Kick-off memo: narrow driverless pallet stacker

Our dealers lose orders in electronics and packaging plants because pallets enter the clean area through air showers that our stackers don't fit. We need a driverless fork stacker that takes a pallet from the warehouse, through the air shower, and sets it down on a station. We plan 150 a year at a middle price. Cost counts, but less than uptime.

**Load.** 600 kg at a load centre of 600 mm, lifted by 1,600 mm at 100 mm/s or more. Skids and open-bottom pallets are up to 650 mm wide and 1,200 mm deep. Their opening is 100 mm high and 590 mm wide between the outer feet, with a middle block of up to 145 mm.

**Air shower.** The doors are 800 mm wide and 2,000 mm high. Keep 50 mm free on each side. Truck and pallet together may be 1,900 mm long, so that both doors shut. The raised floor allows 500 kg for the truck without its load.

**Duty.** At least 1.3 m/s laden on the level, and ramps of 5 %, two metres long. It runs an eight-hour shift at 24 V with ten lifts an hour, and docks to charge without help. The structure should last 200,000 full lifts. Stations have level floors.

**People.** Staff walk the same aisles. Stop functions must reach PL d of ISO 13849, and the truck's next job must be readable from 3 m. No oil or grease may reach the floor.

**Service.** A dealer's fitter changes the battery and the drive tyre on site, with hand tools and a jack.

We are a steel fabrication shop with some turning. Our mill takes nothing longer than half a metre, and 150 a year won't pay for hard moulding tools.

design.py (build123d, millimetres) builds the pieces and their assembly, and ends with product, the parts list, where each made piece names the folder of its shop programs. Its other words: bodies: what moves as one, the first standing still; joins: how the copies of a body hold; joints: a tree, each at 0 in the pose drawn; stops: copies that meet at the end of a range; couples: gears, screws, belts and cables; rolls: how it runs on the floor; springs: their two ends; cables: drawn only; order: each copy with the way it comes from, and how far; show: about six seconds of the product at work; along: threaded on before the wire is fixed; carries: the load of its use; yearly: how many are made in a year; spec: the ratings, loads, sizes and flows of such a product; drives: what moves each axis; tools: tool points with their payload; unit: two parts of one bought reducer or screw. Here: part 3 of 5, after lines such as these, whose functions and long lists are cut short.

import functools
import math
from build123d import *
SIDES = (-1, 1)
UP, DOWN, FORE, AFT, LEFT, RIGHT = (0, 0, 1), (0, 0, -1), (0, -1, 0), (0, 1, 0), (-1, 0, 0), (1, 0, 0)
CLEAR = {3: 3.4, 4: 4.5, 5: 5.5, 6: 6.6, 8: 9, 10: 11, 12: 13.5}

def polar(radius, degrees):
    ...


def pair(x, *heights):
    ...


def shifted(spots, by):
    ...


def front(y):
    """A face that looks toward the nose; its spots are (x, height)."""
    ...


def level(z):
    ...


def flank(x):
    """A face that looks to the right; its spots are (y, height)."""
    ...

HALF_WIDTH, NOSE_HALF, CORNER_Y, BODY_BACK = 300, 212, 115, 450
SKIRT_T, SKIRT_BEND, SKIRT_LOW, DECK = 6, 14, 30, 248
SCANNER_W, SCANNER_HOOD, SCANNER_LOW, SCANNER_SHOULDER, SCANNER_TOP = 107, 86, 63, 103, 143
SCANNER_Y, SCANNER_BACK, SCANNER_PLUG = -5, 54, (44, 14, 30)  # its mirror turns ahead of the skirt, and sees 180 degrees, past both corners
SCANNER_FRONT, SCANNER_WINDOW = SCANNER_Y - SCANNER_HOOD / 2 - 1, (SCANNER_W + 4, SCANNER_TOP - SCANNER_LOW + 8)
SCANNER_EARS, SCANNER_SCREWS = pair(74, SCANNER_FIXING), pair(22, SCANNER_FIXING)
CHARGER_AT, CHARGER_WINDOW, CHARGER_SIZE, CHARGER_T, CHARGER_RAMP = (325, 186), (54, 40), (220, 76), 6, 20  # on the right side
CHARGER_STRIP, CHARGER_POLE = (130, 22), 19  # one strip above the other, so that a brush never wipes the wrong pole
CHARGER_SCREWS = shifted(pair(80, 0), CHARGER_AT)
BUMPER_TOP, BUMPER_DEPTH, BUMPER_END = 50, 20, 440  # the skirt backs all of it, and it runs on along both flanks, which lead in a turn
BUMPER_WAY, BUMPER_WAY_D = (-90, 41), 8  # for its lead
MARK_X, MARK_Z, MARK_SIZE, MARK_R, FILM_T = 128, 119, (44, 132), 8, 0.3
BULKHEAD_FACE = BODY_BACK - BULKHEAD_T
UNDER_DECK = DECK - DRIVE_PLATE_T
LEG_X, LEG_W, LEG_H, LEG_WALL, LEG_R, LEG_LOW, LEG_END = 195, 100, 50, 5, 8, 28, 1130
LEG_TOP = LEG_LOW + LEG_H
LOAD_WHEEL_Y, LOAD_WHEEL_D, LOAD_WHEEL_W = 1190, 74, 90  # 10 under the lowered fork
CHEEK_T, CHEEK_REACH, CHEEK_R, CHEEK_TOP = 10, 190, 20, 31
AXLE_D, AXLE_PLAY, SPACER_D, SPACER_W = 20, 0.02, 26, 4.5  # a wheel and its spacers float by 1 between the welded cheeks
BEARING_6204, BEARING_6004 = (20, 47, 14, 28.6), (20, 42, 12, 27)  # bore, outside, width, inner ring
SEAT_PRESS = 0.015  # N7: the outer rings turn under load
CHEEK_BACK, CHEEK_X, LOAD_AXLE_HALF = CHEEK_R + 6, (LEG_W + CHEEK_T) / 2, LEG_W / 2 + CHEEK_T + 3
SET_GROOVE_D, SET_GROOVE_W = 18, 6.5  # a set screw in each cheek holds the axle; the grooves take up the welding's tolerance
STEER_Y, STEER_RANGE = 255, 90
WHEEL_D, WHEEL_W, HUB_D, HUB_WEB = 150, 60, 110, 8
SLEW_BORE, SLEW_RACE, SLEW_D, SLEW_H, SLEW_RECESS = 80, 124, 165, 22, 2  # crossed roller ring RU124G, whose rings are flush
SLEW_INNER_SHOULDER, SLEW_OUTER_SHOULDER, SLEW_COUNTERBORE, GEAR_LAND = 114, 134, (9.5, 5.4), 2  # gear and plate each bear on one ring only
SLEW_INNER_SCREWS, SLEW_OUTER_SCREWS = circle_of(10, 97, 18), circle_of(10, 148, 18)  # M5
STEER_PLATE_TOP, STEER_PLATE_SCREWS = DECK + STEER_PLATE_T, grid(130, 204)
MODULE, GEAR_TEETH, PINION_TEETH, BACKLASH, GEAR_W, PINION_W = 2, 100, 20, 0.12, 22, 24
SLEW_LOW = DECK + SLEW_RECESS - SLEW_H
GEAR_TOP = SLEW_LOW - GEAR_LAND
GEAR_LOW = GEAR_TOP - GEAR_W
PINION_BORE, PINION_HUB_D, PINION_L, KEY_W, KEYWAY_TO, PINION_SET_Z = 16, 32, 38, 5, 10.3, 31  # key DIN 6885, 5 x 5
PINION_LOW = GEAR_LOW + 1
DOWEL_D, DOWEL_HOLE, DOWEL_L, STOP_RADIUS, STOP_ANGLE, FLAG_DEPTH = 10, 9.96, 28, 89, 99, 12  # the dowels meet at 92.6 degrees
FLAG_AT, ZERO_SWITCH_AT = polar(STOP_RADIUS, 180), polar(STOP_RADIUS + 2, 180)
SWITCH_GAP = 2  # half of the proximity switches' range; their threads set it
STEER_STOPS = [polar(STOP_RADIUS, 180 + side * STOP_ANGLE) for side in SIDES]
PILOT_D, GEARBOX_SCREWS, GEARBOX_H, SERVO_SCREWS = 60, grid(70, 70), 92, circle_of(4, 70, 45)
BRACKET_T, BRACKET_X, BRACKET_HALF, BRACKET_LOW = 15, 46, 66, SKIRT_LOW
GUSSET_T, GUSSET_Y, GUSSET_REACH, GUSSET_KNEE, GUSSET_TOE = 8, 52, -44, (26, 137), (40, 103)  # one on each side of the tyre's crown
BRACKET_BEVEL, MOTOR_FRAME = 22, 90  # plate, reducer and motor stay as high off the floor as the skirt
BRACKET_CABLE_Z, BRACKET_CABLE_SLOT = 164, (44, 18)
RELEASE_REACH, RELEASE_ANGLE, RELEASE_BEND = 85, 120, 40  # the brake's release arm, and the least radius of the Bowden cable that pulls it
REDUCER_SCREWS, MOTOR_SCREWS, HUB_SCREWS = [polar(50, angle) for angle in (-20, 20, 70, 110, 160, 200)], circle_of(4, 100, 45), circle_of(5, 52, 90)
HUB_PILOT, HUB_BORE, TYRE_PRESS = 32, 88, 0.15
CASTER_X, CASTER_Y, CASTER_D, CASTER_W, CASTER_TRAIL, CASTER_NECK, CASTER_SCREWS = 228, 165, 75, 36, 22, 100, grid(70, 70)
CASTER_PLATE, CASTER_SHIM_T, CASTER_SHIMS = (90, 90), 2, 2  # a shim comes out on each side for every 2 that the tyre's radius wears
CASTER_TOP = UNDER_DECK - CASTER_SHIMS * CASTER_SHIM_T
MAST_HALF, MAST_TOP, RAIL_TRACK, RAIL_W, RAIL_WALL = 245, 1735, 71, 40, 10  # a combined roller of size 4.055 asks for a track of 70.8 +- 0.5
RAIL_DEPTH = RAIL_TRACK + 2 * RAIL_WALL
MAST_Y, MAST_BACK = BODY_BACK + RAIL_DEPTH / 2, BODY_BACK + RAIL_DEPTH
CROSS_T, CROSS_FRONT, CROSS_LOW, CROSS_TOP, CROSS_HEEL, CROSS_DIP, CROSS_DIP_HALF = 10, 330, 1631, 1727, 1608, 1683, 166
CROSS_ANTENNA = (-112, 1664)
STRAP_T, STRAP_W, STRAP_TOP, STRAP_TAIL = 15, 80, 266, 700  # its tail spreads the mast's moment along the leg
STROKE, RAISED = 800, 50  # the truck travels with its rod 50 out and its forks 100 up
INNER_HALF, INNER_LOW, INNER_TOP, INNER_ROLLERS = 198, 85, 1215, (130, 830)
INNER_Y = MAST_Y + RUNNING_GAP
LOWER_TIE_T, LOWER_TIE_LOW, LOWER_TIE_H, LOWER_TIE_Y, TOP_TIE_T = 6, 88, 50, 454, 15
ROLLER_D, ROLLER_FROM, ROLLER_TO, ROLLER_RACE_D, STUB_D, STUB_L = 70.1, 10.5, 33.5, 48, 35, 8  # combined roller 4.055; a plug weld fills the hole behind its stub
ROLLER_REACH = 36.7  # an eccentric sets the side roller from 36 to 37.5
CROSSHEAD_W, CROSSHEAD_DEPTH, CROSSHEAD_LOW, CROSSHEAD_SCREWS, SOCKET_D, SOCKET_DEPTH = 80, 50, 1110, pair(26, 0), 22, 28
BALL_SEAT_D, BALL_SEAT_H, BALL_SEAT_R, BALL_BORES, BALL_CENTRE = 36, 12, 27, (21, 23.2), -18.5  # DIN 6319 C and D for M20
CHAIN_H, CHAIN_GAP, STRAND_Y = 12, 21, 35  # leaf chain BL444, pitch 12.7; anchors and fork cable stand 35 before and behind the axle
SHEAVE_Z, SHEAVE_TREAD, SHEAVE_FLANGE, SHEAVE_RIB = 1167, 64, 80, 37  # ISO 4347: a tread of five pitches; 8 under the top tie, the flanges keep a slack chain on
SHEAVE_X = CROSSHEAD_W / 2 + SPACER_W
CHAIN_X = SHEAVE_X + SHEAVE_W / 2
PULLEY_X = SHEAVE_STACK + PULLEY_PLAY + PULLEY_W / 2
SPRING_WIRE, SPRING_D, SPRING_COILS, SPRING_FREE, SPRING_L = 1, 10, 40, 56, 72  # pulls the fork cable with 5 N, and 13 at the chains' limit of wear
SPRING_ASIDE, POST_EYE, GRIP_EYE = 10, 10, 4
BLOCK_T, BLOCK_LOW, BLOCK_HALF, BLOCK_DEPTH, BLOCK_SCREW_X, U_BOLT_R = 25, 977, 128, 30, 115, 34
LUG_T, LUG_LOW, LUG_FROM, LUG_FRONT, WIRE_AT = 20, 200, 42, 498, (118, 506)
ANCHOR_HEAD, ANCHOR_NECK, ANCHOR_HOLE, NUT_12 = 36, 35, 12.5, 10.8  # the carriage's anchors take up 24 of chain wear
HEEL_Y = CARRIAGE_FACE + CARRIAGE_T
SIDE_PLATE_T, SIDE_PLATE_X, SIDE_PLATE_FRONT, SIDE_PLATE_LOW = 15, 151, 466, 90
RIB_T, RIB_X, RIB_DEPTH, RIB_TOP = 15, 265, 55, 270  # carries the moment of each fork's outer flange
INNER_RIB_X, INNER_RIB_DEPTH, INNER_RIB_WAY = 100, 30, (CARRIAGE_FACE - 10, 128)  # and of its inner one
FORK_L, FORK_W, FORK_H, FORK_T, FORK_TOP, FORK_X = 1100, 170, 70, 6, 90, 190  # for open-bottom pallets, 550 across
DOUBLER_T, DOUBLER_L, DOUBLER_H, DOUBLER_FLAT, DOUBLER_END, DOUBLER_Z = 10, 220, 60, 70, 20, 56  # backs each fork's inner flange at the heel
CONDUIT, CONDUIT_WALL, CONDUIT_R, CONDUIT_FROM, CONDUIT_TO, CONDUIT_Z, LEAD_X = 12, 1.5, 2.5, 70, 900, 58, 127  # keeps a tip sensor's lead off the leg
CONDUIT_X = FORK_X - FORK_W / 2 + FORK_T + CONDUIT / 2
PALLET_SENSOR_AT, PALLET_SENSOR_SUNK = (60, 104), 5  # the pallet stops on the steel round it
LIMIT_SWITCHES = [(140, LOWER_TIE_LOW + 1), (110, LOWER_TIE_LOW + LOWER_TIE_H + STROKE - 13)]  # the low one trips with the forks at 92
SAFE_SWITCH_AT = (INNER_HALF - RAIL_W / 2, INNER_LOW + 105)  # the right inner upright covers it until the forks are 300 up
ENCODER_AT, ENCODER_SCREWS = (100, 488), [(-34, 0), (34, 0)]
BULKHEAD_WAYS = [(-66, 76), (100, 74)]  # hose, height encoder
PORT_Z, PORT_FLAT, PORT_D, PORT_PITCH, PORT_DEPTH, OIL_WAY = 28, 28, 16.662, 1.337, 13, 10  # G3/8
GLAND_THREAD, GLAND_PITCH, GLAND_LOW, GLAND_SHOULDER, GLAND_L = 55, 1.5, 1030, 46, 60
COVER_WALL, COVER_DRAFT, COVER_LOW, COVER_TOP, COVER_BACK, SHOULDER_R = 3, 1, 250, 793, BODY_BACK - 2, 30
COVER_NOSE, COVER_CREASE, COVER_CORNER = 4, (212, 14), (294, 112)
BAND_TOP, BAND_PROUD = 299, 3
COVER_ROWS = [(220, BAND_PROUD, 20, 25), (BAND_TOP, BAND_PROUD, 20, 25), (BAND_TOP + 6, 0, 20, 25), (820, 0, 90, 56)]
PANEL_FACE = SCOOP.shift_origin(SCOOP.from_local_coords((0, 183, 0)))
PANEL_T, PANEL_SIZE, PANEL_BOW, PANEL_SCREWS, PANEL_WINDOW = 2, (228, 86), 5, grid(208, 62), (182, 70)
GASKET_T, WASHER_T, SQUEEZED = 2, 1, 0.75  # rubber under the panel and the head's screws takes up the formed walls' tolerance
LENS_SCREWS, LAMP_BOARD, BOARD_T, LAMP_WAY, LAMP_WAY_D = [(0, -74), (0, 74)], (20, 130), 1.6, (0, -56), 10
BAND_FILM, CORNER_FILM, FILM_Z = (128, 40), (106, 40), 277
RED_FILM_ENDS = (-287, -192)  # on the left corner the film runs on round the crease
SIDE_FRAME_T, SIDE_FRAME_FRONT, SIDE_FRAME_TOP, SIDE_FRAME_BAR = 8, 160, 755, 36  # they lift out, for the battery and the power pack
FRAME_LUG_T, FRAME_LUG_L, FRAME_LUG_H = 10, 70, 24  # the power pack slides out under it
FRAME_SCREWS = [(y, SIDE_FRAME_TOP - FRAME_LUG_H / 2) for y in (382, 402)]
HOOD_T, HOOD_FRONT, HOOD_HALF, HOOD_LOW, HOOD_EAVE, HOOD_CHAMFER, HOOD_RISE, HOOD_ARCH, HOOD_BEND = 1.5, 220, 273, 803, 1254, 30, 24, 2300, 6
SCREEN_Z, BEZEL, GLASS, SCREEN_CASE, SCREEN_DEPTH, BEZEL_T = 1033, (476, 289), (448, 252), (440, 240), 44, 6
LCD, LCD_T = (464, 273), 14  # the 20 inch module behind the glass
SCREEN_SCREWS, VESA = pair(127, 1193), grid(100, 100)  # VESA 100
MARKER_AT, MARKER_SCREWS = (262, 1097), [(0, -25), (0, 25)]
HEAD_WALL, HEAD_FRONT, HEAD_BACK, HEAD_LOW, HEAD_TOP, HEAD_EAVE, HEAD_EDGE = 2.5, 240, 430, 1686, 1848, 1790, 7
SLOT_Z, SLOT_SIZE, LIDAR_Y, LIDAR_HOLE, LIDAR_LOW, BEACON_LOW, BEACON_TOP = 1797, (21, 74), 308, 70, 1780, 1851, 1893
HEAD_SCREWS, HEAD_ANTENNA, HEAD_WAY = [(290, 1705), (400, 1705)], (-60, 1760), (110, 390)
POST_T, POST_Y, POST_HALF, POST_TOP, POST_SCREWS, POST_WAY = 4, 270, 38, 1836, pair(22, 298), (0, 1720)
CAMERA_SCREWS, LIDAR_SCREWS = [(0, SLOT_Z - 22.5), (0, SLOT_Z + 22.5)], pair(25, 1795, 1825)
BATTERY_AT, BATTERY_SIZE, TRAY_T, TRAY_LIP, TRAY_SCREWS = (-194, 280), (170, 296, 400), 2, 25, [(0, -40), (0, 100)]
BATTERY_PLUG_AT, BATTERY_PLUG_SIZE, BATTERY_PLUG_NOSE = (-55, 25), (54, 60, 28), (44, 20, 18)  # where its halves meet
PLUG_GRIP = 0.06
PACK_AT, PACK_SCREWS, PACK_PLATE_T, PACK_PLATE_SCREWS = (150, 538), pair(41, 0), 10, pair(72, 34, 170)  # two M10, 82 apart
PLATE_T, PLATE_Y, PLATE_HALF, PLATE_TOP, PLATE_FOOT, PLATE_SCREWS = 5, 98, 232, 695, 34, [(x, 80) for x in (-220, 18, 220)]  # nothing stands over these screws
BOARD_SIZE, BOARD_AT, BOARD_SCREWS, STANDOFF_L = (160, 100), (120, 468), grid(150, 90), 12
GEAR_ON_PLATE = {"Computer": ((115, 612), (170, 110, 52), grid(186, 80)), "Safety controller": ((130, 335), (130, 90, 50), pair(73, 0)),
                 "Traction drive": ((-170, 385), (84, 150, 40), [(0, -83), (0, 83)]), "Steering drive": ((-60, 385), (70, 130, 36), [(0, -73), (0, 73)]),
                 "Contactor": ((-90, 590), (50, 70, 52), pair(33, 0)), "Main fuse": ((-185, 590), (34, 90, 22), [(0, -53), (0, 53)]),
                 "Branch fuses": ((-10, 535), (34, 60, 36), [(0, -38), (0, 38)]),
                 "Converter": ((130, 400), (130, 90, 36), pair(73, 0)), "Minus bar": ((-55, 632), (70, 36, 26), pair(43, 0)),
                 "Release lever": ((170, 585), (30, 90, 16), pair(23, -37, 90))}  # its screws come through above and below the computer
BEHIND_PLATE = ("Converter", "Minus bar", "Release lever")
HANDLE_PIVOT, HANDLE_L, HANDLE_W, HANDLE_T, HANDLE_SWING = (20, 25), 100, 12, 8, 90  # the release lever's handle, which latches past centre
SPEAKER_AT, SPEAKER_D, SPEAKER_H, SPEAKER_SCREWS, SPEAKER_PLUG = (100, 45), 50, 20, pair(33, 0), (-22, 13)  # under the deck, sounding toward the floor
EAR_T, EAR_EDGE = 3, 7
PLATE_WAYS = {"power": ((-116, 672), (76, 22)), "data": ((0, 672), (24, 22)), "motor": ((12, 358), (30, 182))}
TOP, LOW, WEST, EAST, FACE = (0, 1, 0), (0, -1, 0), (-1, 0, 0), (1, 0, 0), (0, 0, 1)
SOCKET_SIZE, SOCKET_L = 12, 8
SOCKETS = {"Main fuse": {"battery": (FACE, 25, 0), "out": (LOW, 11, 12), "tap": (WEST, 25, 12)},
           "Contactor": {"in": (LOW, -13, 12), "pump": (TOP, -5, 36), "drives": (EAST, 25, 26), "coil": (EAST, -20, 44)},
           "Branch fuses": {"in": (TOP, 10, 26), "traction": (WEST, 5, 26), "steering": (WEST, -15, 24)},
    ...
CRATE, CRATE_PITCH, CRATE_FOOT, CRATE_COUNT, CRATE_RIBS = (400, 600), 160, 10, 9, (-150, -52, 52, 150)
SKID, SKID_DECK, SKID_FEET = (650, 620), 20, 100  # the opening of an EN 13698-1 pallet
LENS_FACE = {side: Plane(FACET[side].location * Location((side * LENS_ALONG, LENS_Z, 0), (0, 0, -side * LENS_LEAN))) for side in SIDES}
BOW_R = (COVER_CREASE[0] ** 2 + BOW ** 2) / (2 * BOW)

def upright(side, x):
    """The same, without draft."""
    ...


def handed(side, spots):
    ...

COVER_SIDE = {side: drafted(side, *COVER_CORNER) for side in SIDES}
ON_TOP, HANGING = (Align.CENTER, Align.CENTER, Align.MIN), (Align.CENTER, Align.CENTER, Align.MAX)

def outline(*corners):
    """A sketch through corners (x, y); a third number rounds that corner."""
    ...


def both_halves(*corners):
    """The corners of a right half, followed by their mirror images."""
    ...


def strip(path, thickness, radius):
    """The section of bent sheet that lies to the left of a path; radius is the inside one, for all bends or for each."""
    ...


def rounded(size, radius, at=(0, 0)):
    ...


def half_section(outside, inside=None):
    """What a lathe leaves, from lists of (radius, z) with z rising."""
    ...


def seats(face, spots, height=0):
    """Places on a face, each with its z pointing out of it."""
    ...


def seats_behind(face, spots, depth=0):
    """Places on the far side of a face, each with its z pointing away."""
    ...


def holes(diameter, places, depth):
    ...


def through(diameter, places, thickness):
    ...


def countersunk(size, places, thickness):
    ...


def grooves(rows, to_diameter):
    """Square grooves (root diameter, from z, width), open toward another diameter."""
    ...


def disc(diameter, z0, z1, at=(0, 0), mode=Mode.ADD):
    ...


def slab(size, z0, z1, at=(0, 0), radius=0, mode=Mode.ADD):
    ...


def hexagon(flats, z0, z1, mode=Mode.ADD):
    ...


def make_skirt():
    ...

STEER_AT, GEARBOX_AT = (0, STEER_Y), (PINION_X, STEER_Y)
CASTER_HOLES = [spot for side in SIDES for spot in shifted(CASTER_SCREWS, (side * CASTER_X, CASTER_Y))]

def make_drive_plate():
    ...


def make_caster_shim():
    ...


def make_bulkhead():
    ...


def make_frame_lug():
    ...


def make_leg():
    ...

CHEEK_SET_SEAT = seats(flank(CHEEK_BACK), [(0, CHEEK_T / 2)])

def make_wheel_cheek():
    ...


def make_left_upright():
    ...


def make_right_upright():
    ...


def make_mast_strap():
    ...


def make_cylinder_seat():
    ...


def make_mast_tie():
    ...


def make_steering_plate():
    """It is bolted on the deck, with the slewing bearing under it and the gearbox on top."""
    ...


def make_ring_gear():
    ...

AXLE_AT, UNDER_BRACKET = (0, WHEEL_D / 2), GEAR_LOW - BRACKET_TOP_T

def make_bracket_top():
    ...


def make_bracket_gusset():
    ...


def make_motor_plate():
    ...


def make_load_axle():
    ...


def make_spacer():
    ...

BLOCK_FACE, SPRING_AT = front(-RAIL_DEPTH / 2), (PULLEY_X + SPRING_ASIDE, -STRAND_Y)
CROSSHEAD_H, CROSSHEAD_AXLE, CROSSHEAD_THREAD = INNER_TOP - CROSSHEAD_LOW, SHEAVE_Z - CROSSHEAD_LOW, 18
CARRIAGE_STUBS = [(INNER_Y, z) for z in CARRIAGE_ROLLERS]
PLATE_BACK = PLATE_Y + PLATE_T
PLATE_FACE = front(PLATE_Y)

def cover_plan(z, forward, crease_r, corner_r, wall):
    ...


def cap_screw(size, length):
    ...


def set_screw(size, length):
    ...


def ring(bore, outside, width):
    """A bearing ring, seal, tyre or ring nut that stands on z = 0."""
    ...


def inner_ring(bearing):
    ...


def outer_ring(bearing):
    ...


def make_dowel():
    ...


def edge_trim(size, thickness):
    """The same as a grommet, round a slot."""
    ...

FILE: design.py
@functools.cache
def make_standoff():
    with BuildPart() as post:
        hexagon(5.5, 0, STANDOFF_L)
        disc(3, -PLATE_T, 0)
        disc(3, STANDOFF_L - 7, STANDOFF_L, mode=Mode.SUBTRACT)
    return post.part


U_BOLT_LEG = MAST_Y - BULKHEAD_FACE + 12


def make_u_bolt():
    with BuildPart() as bolt:
        with BuildLine() as path:
            Line((U_BOLT_R, -U_BOLT_LEG), (U_BOLT_R, 0))
            ThreePointArc((U_BOLT_R, 0), (0, U_BOLT_R), (-U_BOLT_R, 0))
            Line((-U_BOLT_R, 0), (-U_BOLT_R, -U_BOLT_LEG))
        with BuildSketch(front(-U_BOLT_LEG)):
            with Locations((U_BOLT_R, 0)):
                Circle(4)
        sweep(path=path.line)
    return bolt.part


# ---------------------------------------------------------------- Bought drive units

SLEW_INNER_SEATS, SLEW_OUTER_SEATS = seats(level(SLEW_H), SLEW_INNER_SCREWS), seats_behind(level(0), SLEW_OUTER_SCREWS)
SLEW_RACEWAY = [(SLEW_RACE / 2 - 2, 0), (SLEW_RACE / 2 - 2, SLEW_H / 2 - 4), (SLEW_RACE / 2 + 2, SLEW_H / 2), (SLEW_RACE / 2 - 2, SLEW_H / 2 + 4), (SLEW_RACE / 2 - 2, SLEW_H)]


def slew_holes(places):
    through(CLEAR[5], places, SLEW_H)
    holes(SLEW_COUNTERBORE[0], places, SLEW_COUNTERBORE[1])


def make_slew_inner():
    with BuildPart() as race:
        revolve(half_section(SLEW_RACEWAY, [(SLEW_BORE / 2, 0), (SLEW_BORE / 2, SLEW_H)]), Axis.Z)
        slew_holes(SLEW_INNER_SEATS)
    return race.part


def make_slew_outer():
    with BuildPart() as race:
        revolve(half_section([(SLEW_D / 2 - 0.02, 0), (SLEW_D / 2 - 0.02, SLEW_H)], shifted(SLEW_RACEWAY, (0.05, 0))), Axis.Z)
        slew_holes(SLEW_OUTER_SEATS)
    return race.part


# Along the wheel's axis, from the middle of the tread
HUB_FACE, REDUCER_FLANGE, MOTOR_FROM = HUB_WEB - WHEEL_W / 2, BRACKET_X - 8, BRACKET_X + BRACKET_T
MOTOR_TO, BRAKE_TO, ENCODER_TO, TERMINALS_FROM, SHAFT_END = (MOTOR_FROM + length for length in (80, 104, 118, 40, -30))
MOTOR_SHAFT, SPIGOT_D, SUN_D, SUN_L = 14, PILOT_D - 0.04, 14, 12
HUB_THREADS = seats_behind(level(HUB_FACE), HUB_SCREWS)


def make_wheel_reducer():
    with BuildPart() as case:
        disc(80, -8, REDUCER_FLANGE)
        disc(112, REDUCER_FLANGE, BRACKET_X)
        slab((112, 20), REDUCER_FLANGE, BRACKET_X, (0, -MOTOR_FRAME / 2 - 10), mode=Mode.SUBTRACT)
        disc(SPIGOT_D, BRACKET_X, MOTOR_FROM - 5)
        disc(60.1, -8, 8.5, mode=Mode.SUBTRACT)
        disc(26.1, 8, MOTOR_FROM - 5, mode=Mode.SUBTRACT)
        through(CLEAR[6], seats(level(BRACKET_X), REDUCER_SCREWS), 8)
    return case.part


def make_wheel_reducer_flange():
    with BuildPart() as flange:
        disc(HUB_PILOT, HUB_FACE - 5, HUB_FACE)
        disc(72, HUB_FACE, -8.1)
        disc(60, -8.1, 8.4)
        disc(SUN_D + 0.1, 8.9 - SUN_L, 9, mode=Mode.SUBTRACT)
        holes(8, HUB_THREADS, 13)
    return flange.part


def make_traction_motor():
    with BuildPart() as motor:
        disc(SPIGOT_D, MOTOR_FROM - 4, MOTOR_FROM)
        slab((MOTOR_FRAME, MOTOR_FRAME), MOTOR_FROM, MOTOR_FROM + 8, radius=8)
        disc(MOTOR_FRAME - 2, MOTOR_FROM + 8, MOTOR_TO)
        slab((30, 60), TERMINALS_FROM, TERMINALS_FROM + 28, (0, 70), 3)  # terminal box
        grooves([(MOTOR_FRAME - 6, z, 3) for z in range(MOTOR_FROM + 16, TERMINALS_FROM - 2, 6)], MOTOR_FRAME)
        disc(51, MOTOR_FROM + 12, MOTOR_TO - 6, mode=Mode.SUBTRACT)
        disc(MOTOR_SHAFT + 0.1, MOTOR_FROM - 4, MOTOR_TO, mode=Mode.SUBTRACT)
        through(CLEAR[6], seats(level(MOTOR_FROM + 8), MOTOR_SCREWS), 8)
    return motor.part


def make_traction_rotor():
    with BuildPart() as rotor:
        disc(MOTOR_SHAFT, SHAFT_END, ENCODER_TO - 6)
        slab((KEY_W, KEY_W), SHAFT_END + 2, SHAFT_END + 22, (MOTOR_SHAFT / 2 - 0.5, 0))
        disc(50, MOTOR_FROM + 12.1, MOTOR_TO - 6.1)
    return rotor.part


RELEASE_AT, RELEASE_SHEATH = polar(RELEASE_REACH, RELEASE_ANGLE), MOTOR_TO - 5


def make_traction_brake():
    arm = Rot(0, 0, RELEASE_ANGLE) * rounded((56, 12), 3, (RELEASE_REACH - 21, 0))
    with BuildPart() as brake:
        disc(84, MOTOR_TO, BRAKE_TO)
        grooves([(78, MOTOR_TO + 3, 4)], 85)
        slab((12, 14), BRAKE_TO - 16, BRAKE_TO - 2, (22, 41))  # plug
        extrude(level(BRAKE_TO - 9) * arm, 5)  # release arm
        extrude(level(MOTOR_TO) * arm, 3)  # abutment of the cable's sheath
        disc(8, RELEASE_SHEATH, MOTOR_TO, RELEASE_AT)  # adjuster
        disc(2, MOTOR_TO, BRAKE_TO - 4, RELEASE_AT)  # the cable's wire
        disc(5, BRAKE_TO - 4, BRAKE_TO, RELEASE_AT)  # and its nipple
        disc(MOTOR_SHAFT + 1, MOTOR_TO, BRAKE_TO, mode=Mode.SUBTRACT)
    return brake.part


def make_traction_encoder():
    with BuildPart() as encoder:
        disc(44, BRAKE_TO, ENCODER_TO)
        slab((12, 12), BRAKE_TO + 2, ENCODER_TO - 2, (14, 20))  # plug
        disc(MOTOR_SHAFT + 1, BRAKE_TO, ENCODER_TO - 5, mode=Mode.SUBTRACT)
    return encoder.part


@functools.cache
def sun_shaft(diameter, length):
    """A planetary unit's input: its sun stands in the carrier, and it takes the motor's keyed shaft."""
    with BuildPart() as shaft:
        disc(SUN_D, -SUN_L, 0)
        disc(diameter, 0, length)
        disc(MOTOR_SHAFT, length - 25, length, mode=Mode.SUBTRACT)
        slab((KEY_W, KEY_W), length - 25, length, (MOTOR_SHAFT / 2 - 0.5, 0), mode=Mode.SUBTRACT)
    return shaft.part


def make_drive_tyre():
    with BuildPart() as tyre:
        add(ring(HUB_D, WHEEL_D, WHEEL_W))
        fillet(tyre.edges().filter_by(GeomType.CIRCLE).sort_by(SortBy.RADIUS)[-2:], 6)
    return tyre.part


SERVO_THREADS = seats(level(GEARBOX_H), SERVO_SCREWS)


def make_steering_gearbox():
    with BuildPart() as case:
        disc(SPIGOT_D, -4, 0)
        slab((88, 88), 0, 10, radius=8)
        disc(70, 10, GEARBOX_H - 14)
        slab((62, 62), GEARBOX_H - 14, GEARBOX_H, radius=4)
        disc(30.1, -4, 39.1, mode=Mode.SUBTRACT)
        disc(22.1, 39, GEARBOX_H, mode=Mode.SUBTRACT)
        through(CLEAR[6], seats(level(10), GEARBOX_SCREWS), 10)
        holes(5, SERVO_THREADS, 11)
    return case.part


def make_steering_shaft():
    low = PINION_LOW - STEER_PLATE_TOP
    with BuildPart() as shaft:
        disc(30, -6, 39)
        disc(SUN_D + 0.1, 39.9 - SUN_L, 40, mode=Mode.SUBTRACT)
        disc(20, low + PINION_L, -6)
        disc(PINION_BORE - 0.02, low + 1, low + PINION_L)
        slab((KEY_W, KEY_W), low + 5, low + 35, (PINION_BORE / 2 - 0.5, 0), mode=Mode.SUBTRACT)
    return shaft.part


def make_steering_motor():
    with BuildPart() as motor:
        slab((60, 60), 0, 8, radius=4)
        extrude(level(8) * outline(*both_halves((12, -30), (30, -12), (30, 12), (12, 30))), 92)
        disc(52, 100, 124)  # encoder
        slab((16, 18), 72, 92, (-37, 0))
        slab((20, 14), 104, 120, (-33, 0))
        disc(36, 14, 94, mode=Mode.SUBTRACT)
        disc(MOTOR_SHAFT + 0.1, 0, 112, mode=Mode.SUBTRACT)
        through(CLEAR[5], seats(level(8), SERVO_SCREWS), 8)
    return motor.part


def make_steering_rotor():
    with BuildPart() as rotor:
        disc(MOTOR_SHAFT, -27, 110)
        slab((KEY_W, KEY_W), -25, -5, (MOTOR_SHAFT / 2 - 0.5, 0))
        disc(35, 14.1, 93.9)
    return rotor.part


@functools.cache
def make_caster_mount():
    with BuildPart() as mount:
        slab(CASTER_PLATE, CASTER_TOP - 8, CASTER_TOP, radius=10)
        disc(64, CASTER_NECK + 50, CASTER_TOP - 8)  # the spring's pot
        disc(54, CASTER_NECK + 0.1, CASTER_NECK + 50)
        disc(20.1, CASTER_NECK, CASTER_NECK + 35, mode=Mode.SUBTRACT)
        through(CLEAR[8], seats(level(CASTER_TOP), CASTER_SCREWS), 8)
    return mount.part


CASTER_AXLE = Plane((0, CASTER_TRAIL, CASTER_D / 2), x_dir=AFT, z_dir=RIGHT)


@functools.cache
def make_caster_fork():
    with BuildPart() as fork:
        disc(62, CASTER_NECK - 12, CASTER_NECK)
        disc(20, CASTER_NECK, CASTER_NECK + 34)
        leg = outline((-20, CASTER_NECK - 6), (CASTER_TRAIL - 16, CASTER_D / 2 - 14, 10), (CASTER_TRAIL + 16, CASTER_D / 2 - 14, 10), (20, CASTER_NECK - 6))
        for side in SIDES:
            extrude(flank(side * (CASTER_W / 2 + 0.1)) * leg, side * 5)
        with Locations(CASTER_AXLE):
            Cylinder(6, CASTER_W + 14)
    return fork.part


@functools.cache
def make_caster_wheel():
    with BuildPart() as wheel:
        Cylinder(CASTER_D / 2, CASTER_W)
        fillet(wheel.edges().filter_by(GeomType.CIRCLE), 5)
        Cylinder(6.05, CASTER_W, mode=Mode.SUBTRACT)
    return wheel.part


@functools.cache
def make_load_wheel():
    half, seat, depth = LOAD_WHEEL_W / 2, (BEARING_6204[1] - SEAT_PRESS) / 2, BEARING_6204[2]
    with BuildPart() as wheel:
        revolve(half_section([(LOAD_WHEEL_D / 2 - 3, -half), (LOAD_WHEEL_D / 2, 3 - half), (LOAD_WHEEL_D / 2, half - 3), (LOAD_WHEEL_D / 2 - 3, half)],
                             [(seat, -half), (seat, depth - half), (seat - 3, depth - half), (seat - 3, half - depth), (seat, half - depth), (seat, half)]), Axis.Z)
    return wheel.part


ROLLER_RACE = [(ROLLER_RACE_D / 2, ROLLER_FROM), (ROLLER_RACE_D / 2, ROLLER_TO)]


@functools.cache
def make_roller_stub():
    with BuildPart() as stub:
        revolve(half_section([(STUB_D / 2 - 0.02, -STUB_L), (STUB_D / 2 - 0.02, 0), (ROLLER_RACE_D / 2, 0), *ROLLER_RACE[1:]]), Axis.Z)
        with Locations(flank(0).location * Pos(0, ROLLER_REACH - 12)):
            Cylinder(12, 14)  # the side roller, which turns too
    return stub.part


@functools.cache
def make_mast_roller():
    tread = [(ROLLER_D / 2 - 2, ROLLER_FROM), (ROLLER_D / 2, ROLLER_FROM + 2), (ROLLER_D / 2, ROLLER_TO - 2), (ROLLER_D / 2 - 2, ROLLER_TO)]
    with BuildPart() as roller:
        revolve(half_section(tread, shifted(ROLLER_RACE, (0.02, 0))), Axis.Z)
    return roller.part


ANCHOR_STUD = BLOCK_T + 16


@functools.cache
def make_chain_anchor():
    with BuildPart() as anchor:
        disc(12, -ANCHOR_STUD, ANCHOR_NECK)
        slab((20, 14), ANCHOR_NECK, ANCHOR_NECK + ANCHOR_HEAD)
        for side in SIDES:
            slab((4.2, 14), ANCHOR_NECK + ANCHOR_HEAD - 16, ANCHOR_NECK + ANCHOR_HEAD, (side * 4.2, 0), mode=Mode.SUBTRACT)
        with Locations(flank(0).location * Pos(0, ANCHOR_NECK + ANCHOR_HEAD - 7)):
            Cylinder(2.5, 23)  # chain pin
    return anchor.part


VALVE_L, ELBOW_L = -BULKHEAD_WAYS[0][0] - PORT_FLAT, 20
HOSE_D, HOSE_BEND = 14, 75  # DN6, EN 857 1SC; it runs straight for the 30 of its ferrule


def make_burst_valve():
    """Its elbow is set to look along +y, toward the nose."""
    elbow = Plane((0, 0, VALVE_L), z_dir=AFT)
    with BuildPart() as valve:
        disc(PORT_D, -11, 0)
        hexagon(22, 0, 20)
        disc(16, 20, VALVE_L + 8)
        with Locations(elbow):
            Cylinder(7, ELBOW_L, align=ON_TOP)
            Cylinder(3.5, ELBOW_L, align=ON_TOP, mode=Mode.SUBTRACT)
        disc(8, -11, VALVE_L + 4, mode=Mode.SUBTRACT)
    return valve.part


# The power pack's origin is the middle of its block's mounting face, with y up
PACK_AXIS = Plane((0, 0, 67), x_dir=RIGHT, z_dir=AFT)
PACK_THREADS = seats_behind(level(0), PACK_SCREWS)
PACK_PORT, MOTOR_STUD_Y, MINUS_STUD = (-87, 0, 35), 152, 139


def make_valve_block():
    with BuildPart() as block:
        slab((130, 38), 0, 132)
        slab((46, 32), 30, 62, (88, 0), 3)  # lowering valve's coil
        with Locations(flank(0).location * Pos(0, 46, 116)):
            Cylinder(10, 14)  # its hand release
        with Locations(flank(0).location * Pos(0, PACK_PORT[2], -76), flank(0).location * Pos(0, 96, -76)):
            Cylinder(11, 22)  # port and relief valve
        holes(10, PACK_THREADS, 18)
    return block.part


def make_pump_motor():
    with BuildPart() as motor:
        with Locations(PACK_AXIS.offset(19)):
            Cylinder(56, 170, align=ON_TOP)
        chamfer(motor.edges().sort_by(Axis.Y)[-1], 7)
        slab((62, 62), 40, 94, (83, 92), 6)  # starter contactor
        with Locations(*[PACK_AXIS.offset(123).location * Pos(90, side * 15) for side in SIDES]):
            Cylinder(4, 16, align=ON_TOP)
        slab((28, 3), 44, 60, (82, 132))  # strap from the starter's rear stud
        slab((3, 30), 44, 60, (69.5, 145.5))
        with Locations(flank(50).location * Pos(MOTOR_STUD_Y, 52)):
            Cylinder(4, 28, align=ON_TOP)  # to the motor's plus
        disc(18, 120, MINUS_STUD - 12, (0, MOTOR_STUD_Y))  # the motor's minus
        disc(8, MINUS_STUD - 12, MINUS_STUD, (0, MOTOR_STUD_Y))
    return motor.part


def make_oil_tank():
    with BuildPart() as tank:
        slab((240, 208), 0, 135, (0, -153))
        fillet(tank.edges(), 16)
        for side in SIDES:
            slab((46, 130), 131, 135, (side * 45, -153), 8, Mode.SUBTRACT)
        with Locations(PACK_AXIS.offset(-50)):
            Cylinder(60, 31, align=ON_TOP)
            with Locations((92, -30)):
                Cylinder(15, 22, align=ON_TOP)  # filler
    return tank.part


# ---------------------------------------------------------------- Bought electrics

BATTERY_POSTS, BATTERY_SOCKET = [(56, 16), (56, 56)], (56, 100)  # charging plus and minus
BATTERY_PLUG = Pos(*BATTERY_PLUG_AT, BATTERY_SIZE[2])


def make_battery():
    (width, length, height), (plug_w, plug_l, plug_h), (plug_x, plug_y) = BATTERY_SIZE, BATTERY_PLUG_SIZE, BATTERY_PLUG_AT
    with BuildPart() as battery:
        slab((width, length), 0, height, radius=8)
        chamfer(battery.faces().sort_by(Axis.Z)[0].edges(), 2)
        slab((width, length - 30), 0, 5, mode=Mode.SUBTRACT)  # it slides on two runners
        for side in SIDES:
            extrude(flank(-width / 2) * rounded((100, 34), 12, (side * 70, height - 90)), 25, mode=Mode.SUBTRACT)  # grips
        slab((plug_w, plug_l), height, height + plug_h, (plug_x, plug_y + plug_l / 2), 3)  # its half of the connector
        with Locations(BATTERY_PLUG * Pos(0, BATTERY_PLUG_NOSE[1] / 2, plug_h / 2)):
            Box(*BATTERY_PLUG_NOSE, mode=Mode.SUBTRACT)
        for post in BATTERY_POSTS:
            disc(26, height, height + 8, post)
            disc(8, height, height + 26, post)
        slab((18, 24), height, height + 14, BATTERY_SOCKET)  # socket of the management board
    return battery.part


def make_battery_plug():
    (width, length, height), (nose_w, nose_l, nose_h) = BATTERY_PLUG_SIZE, BATTERY_PLUG_NOSE
    with BuildPart() as plug:
        slab((width, length), 0, height, (0, -length / 2), 3)
        with Locations((0, nose_l / 2, height / 2)):
            Box(nose_w + PLUG_GRIP, nose_l, nose_h + PLUG_GRIP)
        extrude(front(10 - length) * rounded((width, 60), 8, (0, height)) & front(10 - length) * rounded((width, 36), 1, (0, height + 16)), -10)  # handle
        extrude(front(10 - length) * rounded((width - 14, 22), 5, (0, height + 12)), -10, mode=Mode.SUBTRACT)
    return plug.part


def socket_mouth(name, label):
    """Where a socket's mouth lies on its unit, and which way it looks."""
    (width, height, depth), (way, along, over) = GEAR_ON_PLATE[name][1], SOCKETS[name][label]
    foot = (0, along, depth) if way == FACE else (way[0] * width / 2, along, over) if way[0] else (along, way[1] * height / 2, over)
    return Vector(foot) + Vector(way) * SOCKET_L, Vector(way)


def plate_unit(name, fins=0):
    """A case with fixing ears and keyed sockets, for the electrical plate."""
    _, (width, height, depth), screws = GEAR_ON_PLATE[name]
    ends = [(min(-size / 2, *[spot[k] - EAR_EDGE for spot in screws]), max(size / 2, *[spot[k] + EAR_EDGE for spot in screws])) for k, size in enumerate((width, height))]
    with BuildPart() as unit:
        slab([high - low for low, high in ends], 0, EAR_T, tuple((low + high) / 2 for low, high in ends), radius=3)
        slab((width, height), EAR_T, depth, radius=3)
        for k in range(fins):
            slab((4, height), depth - 6, depth, ((k - (fins - 1) / 2) * 9, 0), mode=Mode.SUBTRACT)
        with Locations(*[Plane(mouth, z_dir=way) for mouth, way in (socket_mouth(name, label) for label in SOCKETS[name])]):
            Box(SOCKET_SIZE, SOCKET_SIZE, SOCKET_L + 2, align=HANGING)
        through(CLEAR[4], seats(level(EAR_T), screws), EAR_T)
    return unit.part


def make_computer():
    return plate_unit("Computer", 17)


def make_converter():
    return plate_unit("Converter", 12)


def make_traction_drive():
    return plate_unit("Traction drive", 7)


def make_steering_drive():
    return plate_unit("Steering drive", 6)


def make_contactor():
    return plate_unit("Contactor")


def make_main_fuse():
    return plate_unit("Main fuse")


def make_safety_controller():
    return plate_unit("Safety controller")


def make_branch_fuses():
    return plate_unit("Branch fuses")


def make_minus_bar():
    return plate_unit("Minus bar")


HANDLE_AXIS = Plane((0, *HANDLE_PIVOT), x_dir=AFT, z_dir=RIGHT)


def make_release_lever():
    """Its case holds the toggle that pulls the cable, and the switch."""
    (y, z), depth = HANDLE_PIVOT, GEAR_ON_PLATE["Release lever"][1][2]
    with BuildPart() as lever:
        add(plate_unit("Release lever"))
        for side in SIDES:
            slab((3, 24), depth, z + 16, (side * (HANDLE_W / 2 + 1.6), y))  # cheeks
        slab((HANDLE_W + 1, 6), z + 10, z + 16, (0, y + HANDLE_T / 2 + 3))  # the stop past centre
        slab((HANDLE_W, 6), depth, z - HANDLE_T / 2, (0, y - 50))  # the handle's rest
        with Locations(HANDLE_AXIS):
            Cylinder(3, HANDLE_W + 8)
    return lever.part


def make_release_handle():
    y, z = HANDLE_PIVOT
    with BuildPart() as handle:
        slab((HANDLE_W, HANDLE_L), z - HANDLE_T / 2, z + HANDLE_T / 2, (0, y - HANDLE_L / 2))
        slab((2 * HANDLE_W, 34), z - HANDLE_T / 2, z + HANDLE_T / 2, (0, y - HANDLE_L + 15), 8)  # grip
        with Locations(HANDLE_AXIS):
            Cylinder(8, HANDLE_W)
            Cylinder(3.05, HANDLE_W, mode=Mode.SUBTRACT)
    return handle.part


def make_speaker():
    with BuildPart() as speaker:
        slab((80, 20), 0, EAR_T, radius=6)
        disc(SPEAKER_D, 0, SPEAKER_H)
        grooves([(SPEAKER_D - 8, SPEAKER_H - 2, 2)], 14)
        slab((SOCKET_L + 4, SOCKET_SIZE), 7, 7 + SOCKET_SIZE, SPEAKER_PLUG)
        through(CLEAR[4], seats(level(EAR_T), SPEAKER_SCREWS), EAR_T)
    return speaker.part


def make_charging_contacts():
    half = CHARGER_SIZE[0] / 2
    with BuildPart() as contacts:
        extrude(front(0) * outline(*both_halves((half, 0), (half, 1), (half - CHARGER_RAMP, CHARGER_T))), CHARGER_SIZE[1] / 2, both=True)
        for side in SIDES:
            slab(CHARGER_STRIP, CHARGER_T, CHARGER_T + 0.5, (0, side * CHARGER_POLE), 4)
        slab([size - 2 for size in CHARGER_WINDOW], -16, 0, radius=5)  # covered terminals
        countersunk(5, seats(level(CHARGER_T), shifted(CHARGER_SCREWS, (-CHARGER_AT[0], -CHARGER_AT[1]))), CHARGER_T)
    return contacts.part


def make_height_encoder():
    with BuildPart() as encoder:
        slab((82, 50), 0, 4, radius=4)
        slab((54, 50), 4, 58, radius=6)
        disc(10, 58, 68, (WIRE_AT[0] - ENCODER_AT[0], WIRE_AT[1] - ENCODER_AT[1]))
        through(CLEAR[5], seats(level(4), ENCODER_SCREWS), 4)
    return encoder.part


SWITCH_L, SENSOR_L, SAFE_SWITCH_L = 45, 30, 70


@functools.cache
def make_proximity_switch():
    with BuildPart() as switch:
        disc(12, 0, SWITCH_L - 6)
        disc(8, SWITCH_L - 6, SWITCH_L)
    return switch.part


def make_height_switch():
    with BuildPart() as switch:
        disc(18, 0, SAFE_SWITCH_L - 15)
        disc(12, SAFE_SWITCH_L - 15, SAFE_SWITCH_L)
    return switch.part


@functools.cache
def barrel_sensor():
    with BuildPart() as sensor:
        disc(18, -SENSOR_L + 6, 0)
        disc(10, -SENSOR_L, -SENSOR_L + 6)
        disc(23, 0, 2.5)
        disc(15, 1.5, 2.5, mode=Mode.SUBTRACT)
    return sensor.part


def make_pallet_sensor():
    with BuildPart() as sensor:
        disc(18, -SENSOR_L + 6, 0)
        disc(10, -SENSOR_L, -SENSOR_L + 6)
    return sensor.part


SCANNER_THREADS = seats_behind(front(SCANNER_BACK), SCANNER_SCREWS)

def make_scanner():
    at, half, cap = (0, SCANNER_Y), SCANNER_W / 2, SCANNER_TOP - 7
    with BuildPart() as scanner:
        extrude(level(SCANNER_LOW) * outline(*both_halves((half, SCANNER_FRONT, SCANNER_Y - SCANNER_FRONT), (half, SCANNER_BACK, 6))), SCANNER_SHOULDER - SCANNER_LOW)
        chamfer(scanner.faces().sort_by(Axis.Z)[0].edges(), 2)
        with Locations((*at, SCANNER_SHOULDER)):
            Cone(SCANNER_HOOD / 2 - 6, SCANNER_HOOD / 2 - 1, cap - SCANNER_SHOULDER, align=ON_TOP)  # window
        disc(SCANNER_HOOD, cap, SCANNER_TOP, at)
        chamfer(scanner.faces().sort_by(Axis.Z)[-1].edges(), 2)
        slab((SCANNER_PLUG[0], 24), SCANNER_SHOULDER, cap, (0, SCANNER_BACK - 12))  # its back
        slab(SCANNER_PLUG[:2], cap - SCANNER_PLUG[2], cap, (0, SCANNER_BACK + SCANNER_PLUG[1] / 2))
        holes(5, SCANNER_THREADS, 8)
    return scanner.part


@functools.cache
def make_scanner_hood_screw():
    with BuildPart() as head:
        disc(7, 0, 3)
        chamfer(head.edges().sort_by(Axis.Z)[-1], 1)
        hexagon(3, 1, 3, Mode.SUBTRACT)
    return head.part


def make_bumper():
    path = both_halves((HALF_WIDTH, BUMPER_END), (HALF_WIDTH, CORNER_Y), (NOSE_HALF, 0))
    with BuildPart() as bumper:
        extrude(level(SKIRT_LOW) * strip(path, BUMPER_DEPTH, SKIRT_BEND + SKIRT_T), BUMPER_TOP - SKIRT_LOW)
        nose = bumper.faces().sort_by(Axis.Y)[0]
        fillet(nose.edges().filter_by(Axis.X), 8)
        with Locations(*seats(front(0), [BUMPER_WAY])):
            Cylinder(BUMPER_WAY_D / 2 - 0.1, SKIRT_T + 2, align=HANGING)  # its lead's sleeve lines the hole
    return bumper.part


@functools.cache
def film(size, radius=2):
    with BuildPart() as sheet:
        slab(size, 0, FILM_T, radius=radius)
    return sheet.part


BAND_ARC = math.degrees(BAND_FILM[0] / BOW_R)


@functools.cache
def band_film():
    with BuildPart() as sheet:
        revolve(half_section([(BOW_R + FILM_T, side * BAND_FILM[1] / 2) for side in SIDES], [(BOW_R, side * BAND_FILM[1] / 2) for side in SIDES]), Axis.Z, BAND_ARC)
    return sheet.part


def make_red_corner_film():
    band, (start, end) = COVER_ROWS[0][1:], RED_FILM_ENDS
    with BuildPart() as sheet:
        extrude(cover_plan(0, *band, -FILM_T), CORNER_FILM[1], both=True)
        extrude(cover_plan(0, *band, 0), 2 * CORNER_FILM[1], both=True, mode=Mode.SUBTRACT)
        slab((end - start, 2 * COVER_CORNER[1]), -CORNER_FILM[1] / 2, CORNER_FILM[1] / 2, ((start + end) / 2, 0), mode=Mode.INTERSECT)
    return sheet.part


BUTTON_THREAD, BUTTON_L = 14, 44


def button_body(collar):
    """What all 22 mm panel devices share."""
    disc(20, -BUTTON_L, -BUTTON_THREAD)
    disc(22, -BUTTON_THREAD, 0)
    disc(29, 0, collar)


@functools.cache
def make_stop_button():
    with BuildPart() as button:
        button_body(9)
        disc(44, 13, 26)
        fillet(button.edges().sort_by(Axis.Z)[-1], 8)
        disc(20, 9, 13)
    return button.part


def make_key_switch():
    with BuildPart() as switch:
        button_body(8)
        disc(16, 8, 10)
        slab((2, 9), 4, 10, mode=Mode.SUBTRACT)
    return switch.part


def make_start_button():
    with BuildPart() as button:
        button_body(3)
        disc(19, 3, 5)
    return button.part


def make_pendant_socket():
    with BuildPart() as socket:
        button_body(5)
        disc(25, 5, 13)  # its cap
    return socket.part


VESA_THREADS = seats_behind(level(-SCREEN_DEPTH), VESA)
SCREEN_PLUG = (150, -80)


def make_display():
    with BuildPart() as display:
        slab(BEZEL, 0, BEZEL_T, radius=4)
        chamfer(display.faces().sort_by(Axis.Z)[-1].edges(), 1.5)
        slab(GLASS, BEZEL_T - 3, BEZEL_T, mode=Mode.SUBTRACT)
        slab(LCD, -LCD_T, 0, radius=3)
        slab(SCREEN_CASE, -SCREEN_DEPTH, -LCD_T, radius=6)
        slab((50, 20), -SCREEN_DEPTH - 10, -SCREEN_DEPTH, SCREEN_PLUG)
        holes(4, VESA_THREADS, 8)
    return display.part


def make_display_glass():
    with BuildPart() as glass:
        slab(GLASS, BEZEL_T - 3, BEZEL_T - 1)
    return glass.part


MARKER_THREADS = seats_behind(level(0), MARKER_SCREWS)


@functools.cache
def make_marker_lamp():
    with BuildPart() as lamp:
        loft([level(z) * rounded(size, 8) for z, size in ((0, (46, 86)), (10, (44, 84)), (25, (34, 62)))], ruled=True)
        holes(4, MARKER_THREADS, 8)
    return lamp.part


CAMERA_THREADS = seats_behind(level(0), shifted(CAMERA_SCREWS, (0, -SLOT_Z)))


def make_camera():
    with BuildPart() as camera:
        slab((25, 90), 0, 24, radius=12)
        for height, diameter in ((27, 13), (11, 9), (-24, 15)):
            disc(diameter, 24, 26, (0, height))
        holes(3, CAMERA_THREADS, 5)
    return camera.part


def make_camera_bridge():
    with BuildPart() as bridge:
        slab((24, 15), 24, 26, (0, -5))
    return bridge.part


LIDAR_THREADS = seats(front(POST_Y + POST_T), LIDAR_SCREWS)


def make_lidar():
    at = (0, LIDAR_Y)
    with BuildPart() as lidar:
        slab((70, 2 * (LIDAR_Y - POST_Y - POST_T)), LIDAR_LOW, POST_TOP, at, 5)
        disc(66, POST_TOP, BEACON_LOW, at)
        disc(26, BEACON_LOW, BEACON_TOP, at)
        disc(66, BEACON_TOP, BEACON_TOP + 7, at)
        chamfer(lidar.edges().sort_by(Axis.Z)[-1], 4)
        holes(4, LIDAR_THREADS, 8)
    return lidar.part


@functools.cache
def make_antenna():
    with BuildPart() as antenna:
        disc(8, -CROSS_T, 0)
        hexagon(12, 0, 4)
        disc(10, 4, 15)
        with Locations(Plane((0, 0, 10), z_dir=LEFT)):
            Cone(4, 3, 62, align=ON_TOP)
    return antenna.part


# ---------------------------------------------------------------- The load

@functools.cache
def make_crate():
    def less(by):
        return [size - by for size in CRATE]

    with BuildPart() as crate:
        slab(less(32), -CRATE_FOOT, 0)
        slab(CRATE, 0, 5, radius=8)
        slab(less(24), 0, CRATE_PITCH)
        slab(CRATE, CRATE_PITCH - 22, CRATE_PITCH, radius=8)
        for x in CRATE_RIBS:
            slab((5, CRATE[1]), 0, CRATE_PITCH, (x, 0))
            slab((CRATE[0], 5), 0, CRATE_PITCH, (0, x * CRATE[1] / CRATE[0]))
        slab(less(30), 3, CRATE_PITCH, mode=Mode.SUBTRACT)
    return crate.part


def make_skid():
    with BuildPart() as skid:
        slab(SKID, 0, SKID_DECK, radius=12)
        slab([size - 30 for size in CRATE], SKID_DECK - CRATE_FOOT, SKID_DECK, mode=Mode.SUBTRACT)
        for x, width in ((15 - SKID[0] / 2, 30), (0, 100), (SKID[0] / 2 - 15, 30)):
            slab((width, SKID[1]), -SKID_FEET, 0, (x, 0), 12)
    return skid.part


# ---------------------------------------------------------------- Where things stand

HERE = Location()
MAST, FORKS = Pos(0, 0, RAISED), Pos(0, 0, 2 * RAISED)
STEER, CYLINDER = Pos(*STEER_AT), Pos(0, MAST_Y)
GEAR_FACE, DECK_FACE, STEER_FACE, SLEW = Plane(STEER * Pos(0, 0, GEAR_TOP)), level(DECK), Plane(STEER * Pos(0, 0, STEER_PLATE_TOP)), STEER * Pos(0, 0, SLEW_LOW)
WHEEL = Plane((0, STEER_Y, WHEEL_D / 2), x_dir=AFT, z_dir=RIGHT)
GEARBOX = Plane(Pos(*GEARBOX_AT, STEER_PLATE_TOP))
PINION = Pos(*GEARBOX_AT, PINION_LOW) * Rot(0, 0, 180 / PINION_TEETH)
CASTERS = [Pos(side * CASTER_X, CASTER_Y) for side in SIDES]
LOAD_WHEELS = [Plane((side * LEG_X, LOAD_WHEEL_Y, LOAD_WHEEL_D / 2), x_dir=AFT, z_dir=(-side, 0, 0)).location for side in SIDES]
CHEEKS = [flank(side * LEG_X + hand * CHEEK_X - CHEEK_T / 2).location * Pos(LOAD_WHEEL_Y, LOAD_WHEEL_D / 2) for side in SIDES for hand in SIDES]
LOAD_BEARINGS = [wheel * Pos(0, 0, z) for wheel in LOAD_WHEELS for z in (-LOAD_WHEEL_W / 2, LOAD_WHEEL_W / 2 - BEARING_6204[2])]
SHEAVES = [MAST * Plane((0, MAST_Y, SHEAVE_Z), x_dir=AFT, z_dir=(side, 0, 0)).location for side in SIDES]
SHEAVE_PITCH = BEARING_6004[2] + SPACER_W
SHEAVE_BEARINGS = [sheave * Pos(0, 0, SHEAVE_X + k * SHEAVE_PITCH) for sheave in SHEAVES for k in range(2)]
CROSSHEAD, GLAND = MAST * CYLINDER * Pos(0, 0, CROSSHEAD_LOW), CYLINDER * Pos(0, 0, GLAND_LOW)
ANCHORS = [*[Pos(side * CHAIN_X, MAST_Y - STRAND_Y, BLOCK_LOW + BLOCK_T) for side in SIDES],
           *[FORKS * Pos(side * CHAIN_X, MAST_Y + STRAND_Y, LUG_LOW + LUG_T) for side in SIDES]]
TINES = [FORKS * Pos(side * FORK_X, HEEL_Y, FORK_TOP) for side in SIDES]
DOUBLERS = [FORKS * Pos(side * (FORK_X - FORK_W / 2), HEEL_Y, DOUBLER_Z) * Rot(0, -90 * side, 0) for side in SIDES]
PACK = Plane(front(BULKHEAD_FACE - PACK_PLATE_T).location * Pos(*PACK_AT))
BATTERY = Pos(*BATTERY_AT, DECK + TRAY_T)
PANEL = PANEL_FACE.offset(SQUEEZED * GASKET_T + PANEL_T)
SCREEN = Plane(front(HOOD_FRONT).location * Pos(0, SCREEN_Z))
CAMERA = front(POST_Y).location * Pos(0, SLOT_Z)
BAND = Pos(0, COVER_NOSE - BAND_PROUD + BOW_R, FILM_Z)
SWITCHES = [STEER * Pos(*ZERO_SWITCH_AT, GEAR_TOP - FLAG_DEPTH + DOWEL_L + SWITCH_GAP), *seats(front(LOWER_TIE_Y - SWITCH_GAP), LIMIT_SWITCHES)]
SWITCH_NUTS = [STEER * Pos(*ZERO_SWITCH_AT, STEER_PLATE_TOP), *seats(front(BULKHEAD_FACE), LIMIT_SWITCHES)]
SAFE_SWITCH = seats(front(INNER_Y - RAIL_DEPTH / 2 - SWITCH_GAP), [SAFE_SWITCH_AT])[0]
SPEAKER = seats_behind(level(UNDER_DECK), [SPEAKER_AT])[0]
CHARGER = flank(HALF_WIDTH).location * Pos(*CHARGER_AT)
PALLET_SENSOR = FORKS * seats_behind(front(HEEL_Y - PALLET_SENSOR_SUNK), [PALLET_SENSOR_AT])[0]
ROD_SHOULDER = CROSSHEAD * Pos(0, 0, -BALL_SEAT_H)
SPRING_POST = CYLINDER * Pos(*SPRING_AT, BLOCK_LOW + BLOCK_T)
SPRING = SPRING_POST * Pos(0, 0, POST_EYE)
CABLE_GRIP = SPRING * Pos(-SPRING_ASIDE, 0, SPRING_L + GRIP_EYE)
ANTENNAS = seats(front(CROSS_FRONT), [CROSS_ANTENNA]) + seats_behind(front(HEAD_BACK - 1), [HEAD_ANTENNA])


def rail(side, back, y, low):
    return Location((side * back, y, low), (0, 0, side * 90))


def inside_cover(depth, thickness):
    """For a plate drawn in (y, height) that lies a depth inside each of the cover's sides."""
    return [COVER_SIDE[-1].location * Pos(0, 0, -depth) * Rot(0, 180, 0), COVER_SIDE[1].location * Pos(0, 0, -depth - thickness)]


def both_flanks(x, thickness):
    """For a plate drawn in (y, height) that reaches outward from x on each side."""
    return [flank(-x - thickness).location, flank(x).location]


def on_plate(name):
    place = PLATE_FACE.location * Pos(*GEAR_ON_PLATE[name][0])
    return place * Location((0, 0, -PLATE_T), (0, 180, 0)) if name in BEHIND_PLATE else place


def rollers(lifted, back, spots):
    return [lifted * place for side in SIDES for place in seats(upright(side, back), handed(side, spots))]


def many(places, piece):
    return [place * piece for place in places]


def lifted_by(height, places):
    return [place * Pos(0, 0, height) for place in places]


ROLLERS = rollers(MAST, INNER_HALF, [(MAST_Y, z) for z in INNER_ROLLERS]) + rollers(FORKS, SIDE_PLATE_X, CARRIAGE_STUBS)
FRAME_SEATS = [place for side in SIDES for place in seats_behind(COVER_SIDE[side], handed(side, FRAME_SCREWS), COVER_WALL + SIDE_FRAME_T + FRAME_LUG_T)]
CROSSHEAD_SEATS = [CROSSHEAD * seat for seat in seats(level(CROSSHEAD_H + TOP_TIE_T), CROSSHEAD_SCREWS)]
LENS_BACKS = [place for face in LENS_FACE.values() for place in seats_behind(face, LENS_SCREWS, COVER_WALL)]
CARRIAGE_GLAND = FORKS * Pos(PULLEY_X, MAST_Y + STRAND_Y, LUG_LOW + LUG_T)
LEAD_WAYS = [FORKS * place for place in seats(front(HEEL_Y), pair(LEAD_X, CONDUIT_Z)) + [rib * Pos(*INNER_RIB_WAY) for rib in both_flanks(INNER_RIB_X, RIB_T)]]
CONDUIT_ENDS = [FORKS * place for spot in pair(CONDUIT_X, CONDUIT_Z)
                for place in seats(front(HEEL_Y + CONDUIT_FROM), [spot]) + seats_behind(front(HEEL_Y + CONDUIT_TO), [spot])]
WASHER_3, WASHER_10 = (3.2, 7, 0.5), (10.5, 20, 2)


def plate_trim(name):
    at, size = PLATE_WAYS[name]
    return seats(front(PLATE_BACK), [at])[0] * edge_trim(size, PLATE_T)


if __name__ == "__main__":
    assembly = Compound(children=[
        HERE * make_skirt(),  # Skirt-1
        Pos(0, 0, UNDER_DECK) * make_drive_plate(),  # Drive plate-1
        front(BODY_BACK).location * make_bulkhead(),  # Bulkhead-1
        *many(inside_cover(COVER_WALL + SIDE_FRAME_T, FRAME_LUG_T), make_frame_lug()),  # Frame lug
        *many(seats_behind(front(BODY_BACK), pair(LEG_X, LEG_LOW + LEG_H / 2)), make_leg()),  # Leg
        *many(CHEEKS, make_wheel_cheek()),  # Wheel cheek
        rail(-1, MAST_HALF, MAST_Y, LEG_TOP) * make_left_upright(),  # Left upright-1
        rail(1, MAST_HALF, MAST_Y, LEG_TOP) * make_right_upright(),  # Right upright-1
        *many(both_flanks(MAST_HALF, STRAP_T), make_mast_strap()),  # Mast strap
        CYLINDER * Pos(0, 0, LEG_LOW) * make_cylinder_seat(),  # Cylinder seat-1
        front(BODY_BACK).location * make_mast_tie(),  # Mast tie-1

        *many(LOAD_WHEELS, make_load_wheel()),  # Load wheel
        *many(LOAD_BEARINGS, outer_ring(BEARING_6204)),  # Load bearing outer ring
        *many(LOAD_BEARINGS, inner_ring(BEARING_6204)),  # Load bearing inner ring
        *many([wheel * Pos(0, 0, z) for wheel in LOAD_WHEELS for z in (-LOAD_WHEEL_W / 2 - SPACER_W, LOAD_WHEEL_W / 2)], make_spacer()),  # Spacer
        *many(LOAD_WHEELS, make_load_axle()),  # Load axle
        *many([cheek * CHEEK_SET_SEAT[0] * Pos(0, 0, 16 + SET_GROOVE_D / 2 - CHEEK_BACK) for cheek in CHEEKS], set_screw(5, 16)),  # Axle set screw
        *many(CASTERS, make_caster_mount()),  # Caster mount
        *many(CASTERS, make_caster_fork()),  # Caster fork
        *many([caster * CASTER_AXLE.location for caster in CASTERS], make_caster_wheel()),  # Caster wheel
        *many([caster * Pos(0, 0, CASTER_TOP + k * CASTER_SHIM_T) for caster in CASTERS for k in range(CASTER_SHIMS)], make_caster_shim()),  # Caster shim
        *many(seats_behind(level(CASTER_TOP), CASTER_HOLES, 8), cap_screw(8, 22)),  # Caster screw

        STEER * Pos(0, 0, DECK) * make_steering_plate(),  # Steering plate-1
        *many(seats(STEER_FACE, STEER_PLATE_SCREWS), cap_screw(10, 30)),  # Steering plate screw
        SLEW * make_slew_outer(),  # Slewing outer ring-1
        SLEW * make_slew_inner(),  # Slewing inner ring-1
        *many([SLEW * seat for seat in lifted_by(-SLEW_COUNTERBORE[1], SLEW_OUTER_SEATS)], cap_screw(5, 25)),  # Slewing screw
        *many([SLEW * seat for seat in lifted_by(-SLEW_COUNTERBORE[1], SLEW_INNER_SEATS)], cap_screw(5, 25)),  # Gear screw
        STEER * Pos(0, 0, GEAR_LOW) * make_ring_gear(),  # Ring gear-1
        GEAR_FACE.location * Pos(*FLAG_AT, -FLAG_DEPTH) * make_dowel(),  # Stop dowel-1
        *many(seats(STEER_FACE, STEER_STOPS, -DOWEL_L), make_dowel()),  # Stop dowel
        STEER * Pos(0, 0, UNDER_BRACKET) * make_bracket_top(),  # Bracket top-1
        STEER * flank(BRACKET_X).location * make_motor_plate(),  # Motor plate-1
        *many([STEER * front(y).location for y in (-GUSSET_Y, GUSSET_Y + GUSSET_T)], make_bracket_gusset()),  # Bracket gusset
        STEER * flank(BRACKET_X).location * Pos(0, BRACKET_CABLE_Z) * edge_trim(BRACKET_CABLE_SLOT, BRACKET_T),  # Bracket trim-1
